**Background**

A maker of 18 V cordless angle grinders needs a wound armature for new tools and as a spare: the motor's turning part, complete with commutator, cooling fan and rear bearing. A repairer presses the old pinion onto the new armature and slides it into the stator from the front. The maker is a small-motor works with presses, lathes, grinders, moulding and winding; its suppliers also offer castings, sintered parts, bearings, resins and plating.

**Goals**

- 100,000 a year.
- Worked-out no-load speed at 18 V: 23,000 to 29,000 rpm.
- At least 0.18 N m at 30 A, with at most 30 W lost in the winding at 20 °C.
- Carry 1.5 N m at stall.
- Run unloaded on a full pack, at 30,000 rpm, without bursting or whirling.
- Balance to ISO 21940-11, G6.3.
- Mass under 300 g.

**Constraints**

Positions are measured rearward from the face that stops the pinion.

- The pinion needs a 6 mm k5 journal with 7 mm of full diameter. The tool's front bearing sits on the pinion's hub and locates the armature lengthwise.
- Stator: 39.5 mm bore, four poles of 0.25 mWb, magnets 32 mm long centred at 35.2 mm. Air gap at least 0.4 mm; everything behind the fan must pass the bore.
- Fan chamber: 65 mm bore, from 0 to 12 mm.
- Two brushes, a pole pitch apart, run on a 20 mm track centred at 77 mm and need 8 mm of clear width.
- Rear pocket: plain plastic, 21.6 mm bore, 9 mm deep, floor at 97.5 mm. The support must damp vibration, and the pocket must not wear.
- Abrasive metal and carbon dust; winding up to 150 °C. Winding to shaft must pass 500 V.

# The design

**What the stator and the pack dictate**

The stator fixes flux and poles, so the number of conductors sets the speed. Generated voltage is conductors × flux × revolutions per second × poles / paths. With 84 conductors in two paths, 84 × 0.00025 × (25,700/60) × 4/2 = 18.0 V, so the no-load speed is 25,700 rpm. On seven slots that is six turns a coil. Five turns would give 30,800 rpm and seven 22,000, both outside the band.

Torque is 84 × 0.00025 × 4 × 30 / (2π × 2) = 0.20 N m at 30 A. The hard load cases are stall, at 1.5 N m, and 30,000 rpm, where every gram at the commutator's radius pulls with about 94 N.

**Seven coils in one closed ring**

A lap winding makes four paths on four poles. Seven coils do not divide evenly among them, two brushes cannot feed them all without cross-connections, and each coil would need twice the turns. A wave winding has two paths whatever the poles. It needs a whole bar pitch, and (7 − 1)/2 = 3 provides one. Each coil spans two teeth, the nearest whole number to a pole pitch of 7/4.

The coils are wound in the slot order 0, 3, 6, 2, 5, 1, 4, so each begins on the hook where the last one ended and the wire is never cut. The first two lie flat on the core, the next three climb over one neighbour and the last two over both.

The wire is 1.0 mm enamelled copper, class 200. About 4.9 m of it gives 27 milliohms between the brushes, and 30² × 0.027 = 24 W. Wire of 0.8 mm would lose 38 W. Trickle resin, baked, turns the coils into one block.

**Iron that fits the bore and lets the wire in**

The core is 38.5 mm across, which leaves a 0.5 mm gap, and 32 mm long to match the magnets. The iron sees 857 Hz, so it is 64 sheets of 0.5 mm coated silicon steel, M400-50A. A progressive die blanks them and locks each to the next with seven half-sheared pegs. The last sheet has holes instead, which ends the stack.

Teeth 5.8 mm wide carry 0.25 mWb / (1.75 × 5.8 × 32 mm²) = 0.77 T on average. The slot mouths are 3.2 mm, or 2.6 mm once coated, so two wires can pass.

Paper liners would insulate the slots but leave the core's ends and the shaft bare, just where the wire turns and the leads wrap. Epoxy powder fused on the hot core covers all of them, 0.3 mm thick. The core's outside is wiped bare.

**A shaft that every part can pass**

The shaft is C45, turned, hardened and ground on five seats: 6.004 mm for the pinion, 6.512 for the fan, 9.3 for the core, 8.03 for the commutator and 6.004 for the rear bearing. The diameters fall toward both ends, so core, bush and commutator pass clear over the narrower seats. The core's seat is knurled and bites into a 9.25 mm bore.

At stall the 6 mm journal bears 16 × 1,500 / (π × 6³) = 35 MPa in shear, which is low for this steel.

**Holding copper down at 30,000 rpm**

A commutator built from wedge-shaped segments and clamping rings is strong but has many pieces for a 20 mm track. I use seven bars formed from 1.4 mm copper strip, with glass-filled phenolic moulded into them.

A bar weighs about 2.2 g and pulls with 0.0022 × 3,142² × 0.0095 = 206 N at 30,000 rpm. Two front anchors and one rear anchor hold its ends. Two lips pared from its inner face hold it along 11.2 mm, under nearly all of the track, and a third holds the foot of the hook. The hook stands open for winding, then is closed red-hot, which burns off the enamel and joins wire to bar.

A closed hook and its wire weigh about 0.5 g and pull with 0.0005 × 3,142² × 0.011 = 54 N; the hook's foot adds some 19 N. Left to the lip alone, this would put an estimated 84 MPa on the resin at one sharp corner, against a strength of about 80. So 20 turns of 136 tex glass yarn are wound over the closed hooks at 5 N, in a band 4 mm wide, and set in the trickle resin. They press each hook down with 2 × 20 × 5 × sin(180°/7) = 87 N, more than it pulls. The lip is left with the foot, and the corner with about 84 × 19 / 73 = 22 MPa.

The bars are formed at 20.3 mm and skimmed to 20 on the wound rotor, so the track runs true to the shaft. That leaves 1.25 mm of copper. The clear track is 9.6 mm long and the slits are 0.5 mm wide.

**Moving air without adding weight**

The fan is 58.6 mm across with 36 radial blades on its back, which draw air over commutator and winding and fling it outward. It holds about 8.3 cm³: 11 g in PA6-GF30, but 22 g in aluminium, and the mass target is tight. It is moulded in a straight pull, with 1° of draft.

A nylon bore would relax on the shaft in the heat. The fan is therefore moulded round a knurled steel bush, pressed on with 0.012 mm. The bush stands 0.2 mm proud of the fan's face, so the pinion stops on steel.

**A soft seat at the rear**

A rigid sleeve in the pocket would hold the bearing more stiffly and raise the whirling speed. It would also pass vibration to the housing, and a creeping outer ring would wear it. I choose a nitrile rubber cap, compression moulded, stretched 0.3 mm over a bought 626-2RSL/C3 bearing with low-friction seals. The cap damps, grips the ring and shuts out grit; the price is a lower whirling speed.

An insulating washer of glass-filled nylon cups the commutator's end, so carbon dust cannot easily bridge from bars to bearing.

**Order of assembly**

1. Press the stack onto the shaft from the front, to a depth stop.
2. Fuse the epoxy powder on the core and the shaft beside it.
3. Mould the commutator, ream it and press it on from the rear, hooks in line with the slots.
4. Wind the coils, stake the hooks, wind the yarn over them, trickle in and bake the resin, skim the track.
5. Press on the fan with its bush.
6. Balance with epoxy putty on the core's two ends.
7. Add washer, bearing and cap from the rear.

**Check against the brief**

- No-load speed: met by calculation, 25,700 rpm, before friction and brush drop.
- Winding loss: met, 24 W at 30 A against 30.
- Torque: not shown at the shaft. The 0.20 N m at 30 A is made in the air gap, and the drag of iron, fan, brushes and bearing may take only 0.02 of it. That drag is to be worked out and measured before release.
- Stall torque: met in the shaft, 35 MPa; the core's knurled grip is to be tested. The pinion's press needs 31 MPa of pressure at a friction of 0.12; a 0.01 mm press gives over twice that in a steel hub of 8 mm or more. The maker must still tell us the old pinion's bore.
- Bursting at 30,000 rpm: not yet shown for the whole rotor. By my estimate the yarn leaves the resin over the hook's lip about 22 MPa at its sharp corner, against a strength of about 80 when cold. Still to be worked out, hot as well as cold, are the fan and the commutator body, whose 8 mm bore the press already stretches by up to 0.03 mm. The rotor, and the yarn's grip on the sloping hooks, are to be tested above 30,000 rpm.
- Whirling: missed for want of margin, and to be tested once the shaft is thicker. I estimate 33,000 to 38,000 rpm, but only 30,600 in a soft housing, which is almost no margin. Damping and balance cannot carry that alone: the shaft must be thicker between its bearings, by how much is to be worked out for a clear margin even there, and this adds a few grams.
- Balance: met by calculation. The coils are about 0.8 g mm out, two dabs of putty leave under 0.2, and G6.3 allows 6.3 / 3,142 × 310 = 0.6 at 30,000 rpm. Each rotor is measured.
- Mass: missed, 310 g against 300 even without the trickle resin. The core alone is about 180 g. Teeth 1 mm narrower would save some 13 g but raise their flux density by a fifth. As that leaves only 3 g for resin and thicker shaft, the teeth must lose more than 1 mm. Below about 5.6 mm, though, the coils' end turns would run into their neighbours' wires. The teeth's width and a new lay of the coils are to be worked out together, and the teeth's heating tested.
- Pinion journal: met, 7.2 mm of full diameter.
- Air gap and stator bore: met with the rotor centred, 0.5 mm; how far the rubber cap lets it shift is to be tested. Nothing behind the fan stands outside the core.
- Fan chamber: met, 58.6 mm across, ending 9.2 mm behind the stop.
- Brush track: met, 9.6 mm.
- Rear pocket: met, the cap is 21.6 mm across, a light squeeze once stretched over the bearing, and ends 0.8 mm short of the floor. Damping and wear are to be tested.
- Heat: wire and coatings are rated above 150 °C, but the nitrile cap and the bearing's seals last only to about 100 °C; the temperature in use is to be tested at both places. If the rear end runs hotter, cap and seals must be of fluoro-rubber.
- Dust: to be tested; the commutator's slits are open to it.
- 500 V: to be tested.
- Volume: dies, moulds and winding suit 100,000 a year; the line's output is to be tested.

**Slender shaft, heavy teeth**

The model that follows does not have these two changes yet. Both hold up its release: the shaft for safety, the teeth because the blanking die fixes them.

design.py (build123d, millimetres) builds the pieces and their assembly, and ends with product, the parts list, where each made piece names the folder of its shop programs. Its other words: bodies: what moves as one, the first standing still; joins: how the copies of a body hold; joints: a tree, each at 0 in the pose drawn; flexible: thin and springy; order: each copy with the way it comes from, and how far; show: about six seconds of the product at work; stands: false if it is held, hung or bolted down; mounted: what a wall, door or bench holds; set: formed after fitting; part_of: the larger machine; seat: steadied by a rider; in_place: wound, tied or threaded where it sits; yearly: how many are made in a year; spec: the ratings, loads, sizes and flows of such a product.

FILE: design.py
"""Wound armature of an 18 V cordless angle grinder: 7 slots, 7 bars, wave-wound for four magnet poles.

84 conductors in two paths and 0.25 mWb a pole give 25,700 rpm at no load; 27 milliohms lie between the brushes.
At 30 A it gives 0.2 N m. Trickle resin bakes the wires into one block and bonds it to the slots.
"""
from math import copysign, cos, radians, sin, tan

from build123d import *

# Pieces are drawn about z, the rotor's axis; z = 0 is the fan's face, and a slot and its bar lie on +x.

SLOTS = 7
PITCH = 360 / SLOTS
DRAFT = 1

# Shaft
JOURNAL_D, K5 = 6, 0.004  # the middle of 6 k5: a 626 bearing behind; in front the tool's pinion, whose hub carries the tool's bearing
TIP_Z, TIP_CHAMFER, LEAD_IN = -8, 0.6, 0.3
BUSH_SEAT_D, BUSH_PRESS, BUSH_SEAT_Z = 6.5, 0.012, 0.6  # the bush passes clear over the journal
CORE_SEAT_D, COMM_SEAT_D, COMM_PRESS, COMM_SEAT_Z = 9.3, 8, 0.03, 62.5  # 8 is also the 626's shoulder
RELIEF_W, RELIEF_DEPTH = 1, 0.2  # run-outs for the grinding wheel

# Fan and bush
FAN_D, FAN_H, FAN_WALL, FAN_BLEND, FAN_TURN = 58.6, 9, 1.3, 0.4, 11
DISH_D, DISH_R, DISH_SLOPE = 34, 7, 60
HUB_D, RECESS_D, RECESS_DEPTH, RIBS, RIB_W = 18, 12.6, 0.6, 8, 1
BLADES, BLADE_ROOT, BLADE_TIP = 36, 1.4, 0.8
DISH_DEPTH, HUB_TAIL_D, BLADE_INNER_D = 5, 15, 40
LONG_BLADES = BLADES // 3  # they run in to the hub and keep the disc flat at speed
BUSH_D, BUSH_PROUD, BUSH_CHAMFER = 11, 0.2, 0.2
BUSH_GROOVE_Z, BUSH_GROOVE_W, BUSH_GROOVE_D = 4, 1.5, 10

# Core
CORE_D, CORE_Z, SHEET, SHEETS = 38.5, 19, 0.5, 64
CORE_END = CORE_Z + SHEETS * SHEET
MOUTH, TIP_T, TIP_R = 3.2, 0.7, 0.3
TOOTH_W, YOKE_D, SHOULDER_D, SLOT_R = 5.8, 20, 33, 0.8
CORE_BORE = CORE_SEAT_D - 0.05  # bitten by the shaft's knurl
LOCK_D, LOCK_PRESS, LOCK_H, LOCK_CIRCLE = 1.5, 0.02, 0.2, 15  # interlocks
SKIN, SKIN_EDGE = 0.3, 0.25
SLEEVE_Z = 12
PUTTY_D, PUTTY_H, PUTTY_R, PUTTY_TEETH = 4, 1.2, 15.5, (2, 3)  # as much, and where, as each rotor needs for G6.3

# Commutator
COMM_D, BAR_T, SLIT, BAR_Z, BAR_END = 20, 1.4, 0.5, 69.3, 81.6
SKIM, TRACK_Z = 0.15, 72  # the brush track is turned down by so much on the finished rotor
BAR_R = COMM_D / 2 + SKIM
HOOK_Z, HOOK_L, HOOK_W, HOOK_R, HOOK_SHUT = 64.5, 10.2, 3.2, 0.48, 188
COLD_R, HOOK_OPEN = 0.8 * BAR_T, 90  # inside radius of what is bent cold
FRONT_ANCHOR_L, REAR_ANCHOR_L, ANCHOR_SLOPE, LANCE = 2, 2.2, 45, 0.3
LIP_Z, LIP_END, LIP_T, LIP_H = 69.8, 81, 0.4, 1.5  # two lips, pared from the bar's inner face, hold it down under the brush track
LIP_APART, LIP_RISE, PARE_SLOPE = 10, 50, 10  # degrees: between their roots; of a lip and of its groove's floor to the face
HOOK_LIP_Z = 66.2  # root of a third lip, pared across the hook's foot, which holds the foot down at speed
YARN_START, YARN_W, YARN_T = 1.2, 4, 0.5  # 20 turns over the closed hooks, from so far behind their bend, hold them down at speed
BODY_D, BODY_Z, BODY_END, BODY_TAPER, NOSE_D, NOSE_L = 17.9, 63, 86.9, 0.15, 14.8, 1.5

# Winding
WIRE_D, LAY, WIRE_BEND_R = 1, 1.08, 1.3  # LAY: over the enamel; the wires lie against each other
ACROSS, LAYERS, FIRST_TURN = 3, 2, 7.9  # six turns round two teeth, from the slot's floor outward
END_RISE, STEP_W, STEP_NEST = 1.1, 1.8, 0.45  # an end turn's bend round the core's edge, and its step onto an earlier coil
START_BAR, FINISH_BAR = -1, 2  # bars counted from the coil's middle: a wave pitch of three
ORDER = [n * (FINISH_BAR - START_BAR) % SLOTS for n in range(SLOTS)]  # each coil begins on the hook where the last one ended
NECK_R, NECK_TIER = 5.75, 1.4  # the leads wrap the shaft, the later over the earlier
START_LEAD = 57, [(-12, -1.4, 58.3), (-50, 0.6, 60.3)]  # height of its rise; then angle, lift off its tier and height
FINISH_LEAD = 58.4, [(25, 0, 58.4), (55, 0, 59.4), (85, 0, 60.4), (115, 0, 61.4)]
LOOP = [(-0.46, 5.1), (0, 0.5), (0, 0)]  # half the wire's loop through a hook, outward and sideways from the eye's middle

# Rear end
WASHER_D, WASHER_Z, WASHER_END = 20.8, 84, 87.8
WASHER_MOUTH_D, WASHER_FLOOR_D, WASHER_BLEND = 19.2, 18.8, 0.3
WASHER_BORE, WASHER_HUB_D, WASHER_HUB_END = COMM_SEAT_D - 0.05, 10.2, 88.6
BEARING_Z, BEARING_D, BEARING_W, INNER_RING_D, SEAL_D, SEAL_SUNK = 89, 19, 6, 10.2, 16, 0.3  # 626
CAP_D, CAP_Z, CAP_END, CAP_CORNER, CAP_TURN = 21.6, 88.2, 96.5, 1.5, -7
CAP_GROOVES, CAP_GROOVE_W, CAP_GROOVE_DEPTH, CAP_RIBS, CAP_RIB_W = (89.3, 91.5), 0.7, 0.3, 8, 1.2
CAP_LIP, CAP_MOUTH_D, CAP_LEAD_IN, CAP_STRETCH, CAP_RELIEF = 0.4, 18.9, 0.7, 0.3, 0.4
SHAFT_END = BEARING_Z + BEARING_W

SEATS = [(JOURNAL_D + K5, TIP_Z, 0), (BUSH_SEAT_D + BUSH_PRESS, BUSH_SEAT_Z, FAN_H), (CORE_SEAT_D, FAN_H, COMM_SEAT_Z),
         (COMM_SEAT_D + COMM_PRESS, COMM_SEAT_Z, BEARING_Z), (JOURNAL_D + K5, BEARING_Z, SHAFT_END)]  # diameter, from, to
LEAN = tan(radians(DRAFT))
BASE = (Align.CENTER, Align.CENTER, Align.MIN)


def rim(part, d, z):
    """The round edge of diameter d at height z."""
    return part.edges().filter_by(GeomType.CIRCLE).filter_by(lambda e: abs(e.arc_center.Z - z) + abs(2 * e.radius - d) < 1e-4)


def make_shaft():
    """Hardened, and ground all over in one holding; only the core's seat is knurled."""
    with BuildPart() as shaft:
        for d, start, end in SEATS:
            with Locations((0, 0, start)):
                Cylinder(d / 2, end - start, align=BASE)
        Cone((JOURNAL_D + K5) / 2, (BUSH_SEAT_D + BUSH_PRESS) / 2, BUSH_SEAT_Z, align=BASE)
        with BuildSketch(Plane.XZ):
            with Locations((BUSH_SEAT_D / 2 - RELIEF_DEPTH, FAN_H - RELIEF_W), (JOURNAL_D / 2 - RELIEF_DEPTH, BEARING_Z)):
                Rectangle(2 * RELIEF_DEPTH, RELIEF_W, align=Align.MIN)
        revolve(axis=Axis.Z, mode=Mode.SUBTRACT)
        chamfer(rim(shaft, JOURNAL_D + K5, TIP_Z), TIP_CHAMFER)
        chamfer(rim(shaft, CORE_SEAT_D, FAN_H) + rim(shaft, JOURNAL_D + K5, SHAFT_END), LEAD_IN)
    return shaft.part


def make_bush():
    """Knurled outside; the groove keys it lengthwise in the fan."""
    with BuildPart() as bush:
        with BuildSketch(Plane.XZ):
            with Locations((BUSH_SEAT_D / 2, -BUSH_PROUD)):
                Rectangle((BUSH_D - BUSH_SEAT_D) / 2, FAN_H + BUSH_PROUD, align=Align.MIN)
            with Locations((BUSH_GROOVE_D / 2, BUSH_GROOVE_Z)):
                Rectangle(BUSH_D, BUSH_GROOVE_W, align=Align.MIN, mode=Mode.SUBTRACT)
        revolve(axis=Axis.Z)
        chamfer(rim(bush, BUSH_SEAT_D, -BUSH_PROUD) + rim(bush, BUSH_SEAT_D, FAN_H), BUSH_CHAMFER)
    return bush.part


def dish(depth):
    """Line in (r, z) that lies so deep under the dished face."""
    with BuildLine(mode=Mode.PRIVATE) as line:
        arc = CenterArc((DISH_D / 2, DISH_R), DISH_R - depth, 270, -DISH_SLOPE)
        PolarLine(arc @ 1, DISH_DEPTH + depth - (arc @ 1).Y, 180 - DISH_SLOPE, length_mode=LengthMode.VERTICAL)
    return line.wire()


def hollow():
    """Section in (r, z) of the dish, down to the middle of its wall."""
    foot = dish(FAN_WALL / 2)
    with BuildSketch(mode=Mode.PRIVATE) as section:
        with BuildLine():
            add(foot)
            Polyline(foot @ 0, (DISH_D / 2, 0), (HUB_TAIL_D / 2, 0), (HUB_TAIL_D / 2, (foot @ 1).Y), foot @ 1)
        make_face()
    return section.face()


def fan_rib():
    side = hollow()
    with BuildPart(mode=Mode.PRIVATE) as rib:
        with BuildSketch(Plane.YZ):
            Trapezoid(RIB_W + 2 * FAN_H * LEAN, FAN_H, 90 + DRAFT, align=(Align.CENTER, Align.MIN))
        extrude(amount=DISH_D / 2)
        with BuildSketch(Plane.XZ):
            add(side)
        revolve(axis=Axis.Z, mode=Mode.INTERSECT)
    return rib.part


def fan_blade(inner):
    outer, front = FAN_D / 2, hollow()
    with BuildPart(mode=Mode.PRIVATE) as blade:
        with BuildSketch(Plane.YZ) as section:
            with Locations((0, FAN_WALL)):
                Rectangle(BLADE_ROOT + 3 * FAN_BLEND, FAN_WALL / 2, align=(Align.CENTER, Align.MAX))
            Polygon((-BLADE_ROOT / 2, FAN_WALL), (BLADE_ROOT / 2, FAN_WALL), (BLADE_TIP / 2, FAN_H), (-BLADE_TIP / 2, FAN_H), align=None)
            fillet(section.vertices().sort_by_distance((0, FAN_WALL))[:2], FAN_BLEND)
        extrude(amount=outer)
        with BuildSketch(Plane.XZ) as side:
            Polygon((inner, 0), (outer, 0), (outer - FAN_H * LEAN, FAN_H), (inner + FAN_H * LEAN, FAN_H), align=None)
            fillet(side.vertices().group_by(Axis.Y)[-1], FAN_BLEND)
            add(front, mode=Mode.SUBTRACT)
        revolve(axis=Axis.Z, mode=Mode.INTERSECT)
    return blade.part


def make_fan():
    """Dished disc with a ribbed hub in front and radial blades behind."""
    face, back, rib, bush = dish(0), dish(FAN_WALL), fan_rib(), make_bush()
    short, long = fan_blade(BLADE_INNER_D / 2), fan_blade(HUB_TAIL_D / 2 - FAN_WALL / 2 - FAN_BLEND)
    with BuildPart() as fan:
        with BuildSketch(Plane.XZ) as section:
            with BuildLine():
                add([face, back])
                Polyline(face @ 0, (FAN_D / 2, 0), (FAN_D / 2 - FAN_WALL * LEAN, FAN_WALL), back @ 0)
                Polyline(face @ 1, (HUB_D / 2 + DISH_DEPTH * LEAN, DISH_DEPTH), (HUB_D / 2, 0), (RECESS_D / 2, 0), (RECESS_D / 2, RECESS_DEPTH),
                         (BUSH_GROOVE_D / 2, RECESS_DEPTH), (BUSH_GROOVE_D / 2, FAN_H), (HUB_TAIL_D / 2 - FAN_H * LEAN, FAN_H),
                         (HUB_TAIL_D / 2, DISH_DEPTH + FAN_WALL), back @ 1)
            make_face()
            fillet(section.vertices().sort_by(Axis.X)[-1], FAN_BLEND)
        revolve(axis=Axis.Z)
        with PolarLocations(0, RIBS):
            add(rib)
        for k, blade in enumerate((short, long, short)):
            with PolarLocations(0, LONG_BLADES, start_angle=(k + 0.5) * 360 / BLADES):
                add(blade)
        add(bush, mode=Mode.SUBTRACT)
    return fan.part


def slot_corners():
    """Outline of one slot as (x, y, corner radius)."""
    root, shoulder = (Vector(d / 2, -TOOTH_W / 2).rotate(Axis.Z, PITCH / 2) for d in (YOKE_D, SHOULDER_D))
    half = [(root.X, root.Y, SLOT_R), (shoulder.X, shoulder.Y, SLOT_R), (CORE_D / 2 - TIP_T, MOUTH / 2, TIP_R), (CORE_D / 2 + SHEET, MOUTH / 2, 0)]
    return [(x, -y, r) for x, y, r in half] + half[::-1]


def core_face():
    """Seven T-shaped teeth."""
    with BuildSketch(mode=Mode.PRIVATE) as slot:
        Polygon(*[(x, y) for x, y, _ in slot_corners()], align=None)
        for x, y, r in slot_corners():
            if r:
                fillet(slot.vertices().sort_by_distance((x, y))[0], r)
    with BuildSketch(mode=Mode.PRIVATE) as core:
        Circle(CORE_D / 2)
        with PolarLocations(0, SLOTS):
            add(slot.face(), mode=Mode.SUBTRACT)
    return core.face()


def make_lamination(last=False):
    """Half-sheared pegs lock into the next sheet; the last sheet has holes instead, and so ends the stack."""
    teeth = core_face()
    with BuildPart() as sheet:
        extrude(teeth, SHEET, dir=(0, 0, 1))
        Hole(CORE_BORE / 2)
        with PolarLocations(LOCK_CIRCLE / 2, SLOTS, start_angle=PITCH / 2):
            if not last:
                Cylinder((LOCK_D + LOCK_PRESS) / 2, SHEET + LOCK_H, align=BASE)
            Cylinder(LOCK_D / 2, SHEET if last else LOCK_H, align=BASE, mode=Mode.SUBTRACT)
    return sheet.part


def make_insulation():
    """Green epoxy skin on the slots, the tooth tips, the stack's ends and the shaft; the core's outside is wiped bare."""
    teeth = core_face()
    with BuildPart() as skin:
        with BuildSketch(Plane.XY.offset(CORE_Z - SKIN)):
            offset(teeth, SKIN)
        extrude(amount=CORE_END - CORE_Z + 2 * SKIN)
        fillet(skin.edges().group_by(Axis.Z)[0] + skin.edges().group_by(Axis.Z)[-1], SKIN_EDGE)
        Cylinder(CORE_D / 2, SHAFT_END, align=BASE, mode=Mode.INTERSECT)
        with Locations((0, 0, SLEEVE_Z)):
            Cylinder(CORE_SEAT_D / 2 + SKIN, COMM_SEAT_Z - SLEEVE_Z, align=BASE)
        Hole(CORE_SEAT_D / 2)
        extrude(Pos(Z=CORE_Z) * teeth, CORE_END - CORE_Z, dir=(0, 0, 1), mode=Mode.SUBTRACT)
    return skin.part


def make_putty():
    with BuildPart() as dab:
        Cylinder(PUTTY_D / 2, PUTTY_H, align=BASE)
        fillet(rim(dab, PUTTY_D, PUTTY_H), 0.8 * PUTTY_H)
    return dab.part


def tab(start, bend_z, bend_r, angle, leg):
    """Section in (r, z) of the bar from z = start to bend_z, a bend (+ to the left) and a straight leg."""
    with BuildSketch(mode=Mode.PRIVATE) as section:
        with BuildLine():
            ends = []
            for side in (-BAR_T / 2, BAR_T / 2):
                r = BAR_R - BAR_T / 2 + side
                run = Line((r, start), (r, bend_z))
                bend = JernArc(run @ 1, run % 1, bend_r + BAR_T / 2 + side * copysign(1, angle * (bend_z - start)), angle)
                ends.append((run @ 0, PolarLine(bend @ 1, leg, direction=bend % 1) @ 1))
            for pair in zip(*ends):
                Line(*pair)
        make_face()
    return section.face()


def bar_tabs(staked, extra=0):
    """Sections of the hook, of the front anchors that are lanced from its flanks, and of the rear anchor."""
    bend_r, fold = (HOOK_R, HOOK_SHUT) if staked else (COLD_R, HOOK_OPEN)
    return (tab(BAR_END, HOOK_Z, bend_r, fold, HOOK_L - radians(fold) * (bend_r + BAR_T / 2) + extra),
            tab(BAR_END, BAR_Z, COLD_R, -ANCHOR_SLOPE, FRONT_ANCHOR_L + extra),
            tab(BAR_Z, BAR_END, COLD_R, ANCHOR_SLOPE, REAR_ANCHOR_L + extra))


def make_bar(staked=True, skimmed=True, pared=True):
    """Its ends and its three lips dovetail into the body; the hook stands open for winding, and is then closed red-hot on the wire."""
    # Staking flattens the wire by a quarter and fuses wire, hook and bar; the wire is drawn round and just gripped
    hook, front, rear = (Plane.XZ.rotated((0, 0, -PITCH / 2)) * section for section in bar_tabs(staked))
    with BuildPart() as bar:
        revolve([front, rear], Axis.Z, PITCH)
        Box(2 * COMM_D, HOOK_W + 2 * LANCE, BAR_Z, align=BASE, mode=Mode.SUBTRACT)
        with BuildPart():
            revolve(hook, Axis.Z, PITCH)
            Box(2 * COMM_D, HOOK_W, BAR_END, align=BASE, mode=Mode.INTERSECT)
        with PolarLocations(0, 2, start_angle=-PITCH / 2, angular_range=PITCH, endpoint=True):
            Box(2 * COMM_D, SLIT, BODY_END, align=BASE, mode=Mode.SUBTRACT)
        if pared:
            for depth, angle, mode in ((2 * LIP_T, PARE_SLOPE, Mode.SUBTRACT), (LIP_T, LIP_RISE, Mode.ADD)):
                with BuildSketch(Plane.XY.offset(LIP_Z)):
                    with PolarLocations(BAR_R - BAR_T + LIP_T, 1, start_angle=LIP_APART / 2):
                        with Locations(Rot(Z=angle)):
                            Rectangle(depth, LIP_H, align=(Align.MAX, Align.MIN))
                    mirror(about=Plane.XZ)
                extrude(amount=LIP_END - LIP_Z, mode=mode)
                with BuildSketch(Plane.XZ):
                    with Locations(Pos(BAR_R - BAR_T + LIP_T, HOOK_LIP_Z) * Rot(Z=-angle)):
                        Rectangle(depth, LIP_H, align=Align.MAX)
                extrude(amount=HOOK_W / 2, both=True, mode=mode)
        if skimmed:
            with BuildSketch(Plane.XY.offset(TRACK_Z)):
                Circle(COMM_D)
                Circle(COMM_D / 2, mode=Mode.SUBTRACT)
            extrude(amount=BODY_END - TRACK_Z, mode=Mode.SUBTRACT)
    return bar.part


def make_body(front_bore=COMM_SEAT_D, rear_bore=COMM_SEAT_D):
    """Glass-filled phenolic, moulded round the anchors and lips of the seven bars, and into their grooves and the feet of the slits."""
    bar, r = make_bar(), BODY_D / 2
    grooves = make_bar(pared=False) - bar
    with BuildPart() as body:
        with BuildSketch(Plane.XZ):
            Polygon((front_bore / 2, BODY_Z), (NOSE_D / 2, BODY_Z), (r - BODY_TAPER, BODY_Z + NOSE_L), (r, BAR_Z), (r - BODY_TAPER, BODY_END),
                    (rear_bore / 2, BODY_END), align=None)
        revolve(axis=Axis.Z)
        chamfer(rim(body, front_bore, BODY_Z), LEAD_IN + (COMM_SEAT_D - front_bore) / 2)
        with PolarLocations(0, SLOTS):
            add(grooves)
            add(bar, mode=Mode.SUBTRACT)
    return body.part


def make_yarn():
    """Glass yarn, wound tight over the closed hooks and set in resin; drawn round, though it runs straight from hook to hook."""
    with BuildPart() as yarn:
        with BuildSketch(Plane.XZ):
            with Locations(Pos(BAR_R + HOOK_R, HOOK_Z) * Rot(Z=HOOK_SHUT - 180) * Pos(HOOK_R + BAR_T, YARN_START)):
                Rectangle(YARN_T, YARN_W, align=Align.MIN)
        revolve(axis=Axis.Z)
    return yarn.part


def end_turn(left, right, face, way, level):
    """Corners of one wire across an end of the core, from its (turn, layer) on +y to that on -y.
    A bottom coil lies flat on the core, a middle one steps up over its neighbour on +y, a top one lies on both neighbours."""
    corners, half, over = [], radians(PITCH / 2), {1: level > 0, -1: level > 1}
    for (turn, layer), side in ((left, 1), (right, -1)):
        x, z = FIRST_TURN + turn * LAY, face + way * (END_RISE + (layer + over[side] * LAYERS) * LAY)
        flank = (TOOTH_W / 2 + SKIN + LAY / 2 + x * sin(half)) / cos(half)
        step = side * STEP_W / 2 + (layer - 0.5) * STEP_NEST * (over[-1] - over[1])
        corners += [Vector(x, side * (flank + layer * LAY), z), Vector(FIRST_TURN + min(left[0], right[0]) * LAY, step, z)][::side]
    return corners


def lead(foot, route, bar, level):
    """Corners of a lead: up from the middle of its coil, inside all later coils, round the shaft, and round the far side of its hook."""
    rise, wrap = route
    return [Vector(foot.X, foot.Y, rise),
            *[Vector(NECK_R + max(level * NECK_TIER + lift, 0), 0, z).rotate(Axis.Z, angle) for angle, lift, z in wrap],
            *[Vector(BAR_R + HOOK_R + x, copysign(y, bar), HOOK_Z).rotate(Axis.Z, bar * PITCH) for x, y in LOOP]]


def coil_corners(level):
    places = [(turn, layer) for layer in range(LAYERS) for turn in range(ACROSS)[::-1 if layer % 2 else 1]]
    front, rear = CORE_Z - SKIN, CORE_END + SKIN
    turns = end_turn((-1, 0), places[0], rear, 1, level)[2:]
    for place, next_place in zip(places, places[1:] + [(-1, LAYERS - 1)]):
        turns += end_turn(place, place, front, -1, level)[::-1] + end_turn(place, next_place, rear, 1, level)
    return lead(turns[0], START_LEAD, START_BAR, level)[::-1] + turns[:-2] + lead(turns[-3], FINISH_LEAD, FINISH_BAR, level)


def wire_path(level):
    corners = coil_corners(level)
    with BuildLine(mode=Mode.PRIVATE) as path:
        last = corners[0]
        for before, corner, after in zip(corners, corners[1:], corners[2:]):
            come, go = (corner - before).normalized(), (after - corner).normalized()
            if (reach := WIRE_BEND_R * tan(radians(come.get_angle(go) / 2))) > 0.001:
                Line(last, corner - come * reach)
                last = TangentArc(corner - come * reach, corner + go * reach, tangent=come) @ 1
        Line(last, corners[-1])
    return path.wire()


def make_coil(level):
    """Enamelled wire from hook to hook; level counts the neighbours that are wound before it and lie under it."""
    path = wire_path(level)
    with BuildPart() as coil:
        with BuildSketch(Plane(path @ 0, z_dir=path % 0)):
            Circle(WIRE_D / 2)
        sweep(path=path)
    return coil.part

def make_washer():
    """Insulating cup over the commutator's end; its hub stops short of the bearing."""
    with BuildPart() as washer:
        with BuildSketch(Plane.XZ):
            Polygon((WASHER_BORE / 2, BODY_END), (WASHER_FLOOR_D / 2, BODY_END), (WASHER_MOUTH_D / 2, WASHER_Z), (WASHER_D / 2, WASHER_Z),
                    (WASHER_D / 2 - (WASHER_END - WASHER_Z) * LEAN, WASHER_END), (WASHER_HUB_D / 2, WASHER_END), (WASHER_HUB_D / 2, WASHER_HUB_END),
                    (WASHER_BORE / 2, WASHER_HUB_END), align=None)
        revolve(axis=Axis.Z)
        fillet(rim(washer, WASHER_HUB_D, WASHER_END) + rim(washer, WASHER_FLOOR_D, BODY_END), WASHER_BLEND)
        chamfer(rim(washer, WASHER_BORE, BODY_END), LEAD_IN)
    return washer.part


def make_inner_ring():
    with BuildPart() as ring:
        Cylinder(INNER_RING_D / 2, BEARING_W, align=BASE)
        Hole(JOURNAL_D / 2)
    return ring.part


def make_outer_ring():
    """With its balls and seals."""
    with BuildPart() as ring:
        Cylinder(BEARING_D / 2, BEARING_W, align=BASE)
        Hole(INNER_RING_D / 2 + 0.05)
        with Locations((0, 0, 0), (0, 0, BEARING_W)):
            Cylinder(SEAL_D / 2, 2 * SEAL_SUNK, mode=Mode.SUBTRACT)
    return ring.part

def make_cap():
    """Rubber cup with a ridged rim; the outer ring spreads its coned lip, which closes behind it."""
    with BuildPart() as cap:
        with Locations((0, 0, CAP_Z)):
            Cylinder(CAP_D / 2, CAP_END - CAP_Z, align=BASE)
        fillet(rim(cap, CAP_D, CAP_END), CAP_CORNER)
        for d, start, end in ((BEARING_D - 2 * CAP_LIP, CAP_Z, BEARING_Z), (BEARING_D - CAP_STRETCH, BEARING_Z, SHAFT_END), (SEAL_D, SHAFT_END, SHAFT_END + CAP_RELIEF)):
            with Locations((0, 0, start)):
                Cylinder(d / 2, end - start, align=BASE, mode=Mode.SUBTRACT)
        with Locations((0, 0, CAP_Z)):
            Cone(CAP_MOUTH_D / 2, BEARING_D / 2 - CAP_LIP, CAP_LEAD_IN, align=BASE, mode=Mode.SUBTRACT)
        with BuildSketch(*[Plane.XY.offset(z) for z in CAP_GROOVES]):
            Circle(CAP_D / 2)
            Circle(CAP_D / 2 - CAP_GROOVE_DEPTH, mode=Mode.SUBTRACT)
            with PolarLocations(CAP_D / 2, CAP_RIBS):
                Rectangle(CAP_RIB_W, CAP_RIB_W, mode=Mode.SUBTRACT)
        extrude(amount=CAP_GROOVE_W / 2, both=True, mode=Mode.SUBTRACT)
    return cap.part


if __name__ == "__main__":
    AXIS = Location(Plane((0, 0, FAN_D / 2), x_dir=(1, 0, 0), z_dir=(0, 1, 0)))
    lamination, bar, putty = make_lamination(), make_bar(), make_putty()
    bottom, middle, top = (make_coil(level) for level in range(3))
    planes = Pos(PUTTY_R, 0, CORE_Z - SKIN) * Rot(X=180), Pos(PUTTY_R, 0, CORE_END + SKIN)
    assembly = Compound(children=[
        AXIS * make_shaft(),  # Shaft-1
        *[AXIS * Pos(Z=CORE_Z + k * SHEET) * lamination for k in range(SHEETS - 1)],  # Lamination
        AXIS * Pos(Z=CORE_END - SHEET) * make_lamination(last=True),  # End lamination-1
        AXIS * make_insulation(),  # Slot insulation-1
        *[AXIS * Rot(Z=slot * PITCH) * bottom for slot in ORDER[:2]],  # Bottom coil
        *[AXIS * Rot(Z=slot * PITCH) * middle for slot in ORDER[2:5]],  # Middle coil
        *[AXIS * Rot(Z=slot * PITCH) * top for slot in ORDER[5:]],  # Top coil
        *[AXIS * Rot(Z=(tooth + 0.5) * PITCH) * plane * putty for tooth, plane in zip(PUTTY_TEETH, planes)],  # Balancing putty
        *[AXIS * Rot(Z=k * PITCH) * bar for k in range(SLOTS)],  # Commutator bar
        AXIS * make_yarn(),  # Hook yarn-1
        AXIS * make_body(),  # Commutator body-1
        AXIS * make_bush(),  # Fan bush-1
        AXIS * Rot(Z=FAN_TURN) * make_fan(),  # Fan-1
        AXIS * make_washer(),  # Insulating washer-1
        AXIS * Pos(Z=BEARING_Z) * make_inner_ring(),  # Bearing inner ring-1
        AXIS * Pos(Z=BEARING_Z) * make_outer_ring(),  # Bearing outer ring-1
        AXIS * Rot(Z=CAP_TURN) * make_cap(),  # Bearing cap-1
    ])

laminations = [f"Lamination-{k + 1}" for k in range(SHEETS - 1)] + ["End lamination-1"]
coils = ["Bottom coil-1", "Bottom coil-2", "Middle coil-1", "Middle coil-2", "Middle coil-3", "Top coil-1", "Top coil-2"]  # as wound
dabs = ["Balancing putty-1", "Balancing putty-2"]
bars = [f"Commutator bar-{k + 1}" for k in range(SLOTS)]
FRONT, REAR = [0, -1, 0], [0, 1, 0]
product = {
    "name": "Armature of an 18 V cordless angle grinder",
    "yearly": 100000,
    "pieces": {
        "Shaft": {"folder": "shaft", "material": "steel C45", "finish": "steel"},
        "Lamination": {"folder": "lamination", "material": "electrical steel M400-50A", "finish": "#a39d6c steel"},
        "End lamination": {"folder": "end_lamination", "material": "electrical steel M400-50A", "finish": "#a39d6c steel"},
        # Powder, putty and yarn are bought by the kilogram and take their shape on the rotor, without a tool
        "Slot insulation": {"bought": "epoxy resin coating powder, class H, fused on the hot core", "material": "resin", "grams": 3, "finish": "#1c4219 plastic"},
        "Balancing putty": {"bought": "epoxy resin balancing putty, class H", "material": "resin", "grams": 0.03, "finish": "#59604a plastic"},
        # Wound at 5 N, and stiff once the trickle resin that fills it is baked
        "Hook yarn": {"bought": "E-glass yarn, 136 tex", "material": "resin", "grams": 0.2, "finish": "#cfc9ad plastic", "flexible": True},
        # The seven coils are one unbroken class 200 enamelled wire, bare only under the hooks and flexible only until its resin is baked
        **{f"{name} coil": {"folder": f"{name.lower()}_coil", "material": "copper", "finish": "copper", "flexible": True} for name in ("Bottom", "Middle", "Top")},
        # Half-hard silver-bearing copper
        "Commutator bar": {"folder": "bar", "material": "copper", "finish": "copper", "set": True},
        "Commutator body": {"folder": "body", "material": "bakelite", "finish": "#5f5a45 plastic"},
        "Fan bush": {"folder": "bush", "material": "free-cutting steel 11SMnPb30", "finish": "zinc steel"},
        "Fan": {"folder": "fan", "material": "PA6-GF30", "finish": "#263635 plastic"},
        "Insulating washer": {"folder": "washer", "material": "PA6-GF30 V0", "finish": "#161b1a plastic"},
        # Low-friction seals, good for 40,000 rpm; C3 for the tight seat and the heat
        "Bearing inner ring": {"bought": "BEARING 626-2RSL/C3", "material": "bearing steel 100Cr6", "finish": "steel", "grams": 2.5},
        "Bearing outer ring": {"bought": "BEARING 626-2RSL/C3", "material": "bearing steel 100Cr6", "finish": "steel", "grams": 6},
        "Bearing cap": {"folder": "cap", "material": "rubber NBR", "finish": "#4c5a52 rubber"},
    },
    "bodies": {"seat": ["Bearing cap-1", "Bearing outer ring-1"],
               "rotor": ["Shaft-1", *laminations, "Slot insulation-1", *coils, *dabs, *bars, "Hook yarn-1", "Commutator body-1", "Fan bush-1", "Fan-1",
                         "Insulating washer-1", "Bearing inner ring-1"]},
    "joins": [
        *[[copy, "Shaft-1", "press"] for copy in (*laminations, "Commutator body-1", "Fan bush-1", "Insulating washer-1", "Bearing inner ring-1")],
        *[[copy, behind, "press"] for copy, behind in zip(laminations, laminations[1:])],
        *[["Slot insulation-1", copy, "glue"] for copy in ("Shaft-1", *laminations, *dabs)],  # the epoxy bonds as it cures
        *[["Commutator body-1", copy, "overmould"] for copy in bars],
        *[[copy, "Slot insulation-1", "glue"] for copy in coils],  # trickle resin, which also bonds the coils where they lie on each other
        *[[bars[(slot + end) % SLOTS], copy, "stake"] for slot, copy in zip(ORDER, coils) for end in (START_BAR, FINISH_BAR)],
        *[["Hook yarn-1", copy, "glue"] for copy in bars],  # trickle resin
        ["Fan-1", "Fan bush-1", "overmould"],
        ["Bearing cap-1", "Bearing outer ring-1", "snap"],
    ],
    # The tool's own bearing, on the pinion's hub, carries the front end and takes the thrust; only the rear one stands here
    "joints": [{"name": "spin", "type": "hinge", "on": "seat", "moves": "rotor", "at": [0, BEARING_Z + BEARING_W / 2, FAN_D / 2], "axis": REAR}],
    # Commutator body and fan are moulded where they sit
    "order": [
        {"put": ["Shaft-1"]},
        {"group": "stack", "steps": [{"put": laminations[:1]}, *[{"put": [copy], "from": REAR, "travel": 3} for copy in laminations[1:]]]},
        {"put": ["@stack"], "from": FRONT, "travel": 60},
        {"put": ["Slot insulation-1"], "in_place": "poured"},
        {"group": "commutator", "steps": [{"put": bars}, {"put": ["Commutator body-1"], "from": REAR, "travel": 25}]},
        {"put": ["@commutator"], "from": REAR, "travel": 35},
        *[{"put": [copy], "in_place": "wound"} for copy in coils],  # then the hooks are staked
        {"put": ["Hook yarn-1"], "in_place": "wound"},  # then the resin is trickled in and baked, and the track is skimmed
        {"group": "fan", "steps": [{"put": ["Fan bush-1"]}, {"put": ["Fan-1"], "from": REAR, "travel": 10}]},
        {"put": ["@fan"], "from": FRONT, "travel": 20},
        {"put": dabs, "in_place": "poured"},  # on the balancing machine, in two planes
        {"put": ["Insulating washer-1"], "from": REAR, "travel": 15},
        {"put": ["Bearing inner ring-1", "Bearing outer ring-1"], "from": REAR, "travel": 10},
        {"put": ["Bearing cap-1"], "from": REAR, "travel": 10},
    ],
    "show": [{"move": {"spin": 180}, "seconds": 2}, {"move": {"spin": 1440}, "seconds": 4, "steady": True}],
    "spec": {"volts": 18, "size": [FAN_D, CAP_END - TIP_Z, FAN_D], "grams": 310, "loads": [{"joint": "spin", "newton_metres": 1.5}]},
    "stands": False, "mounted": ["Bearing cap-1"], "part_of": "cordless angle grinder",
}
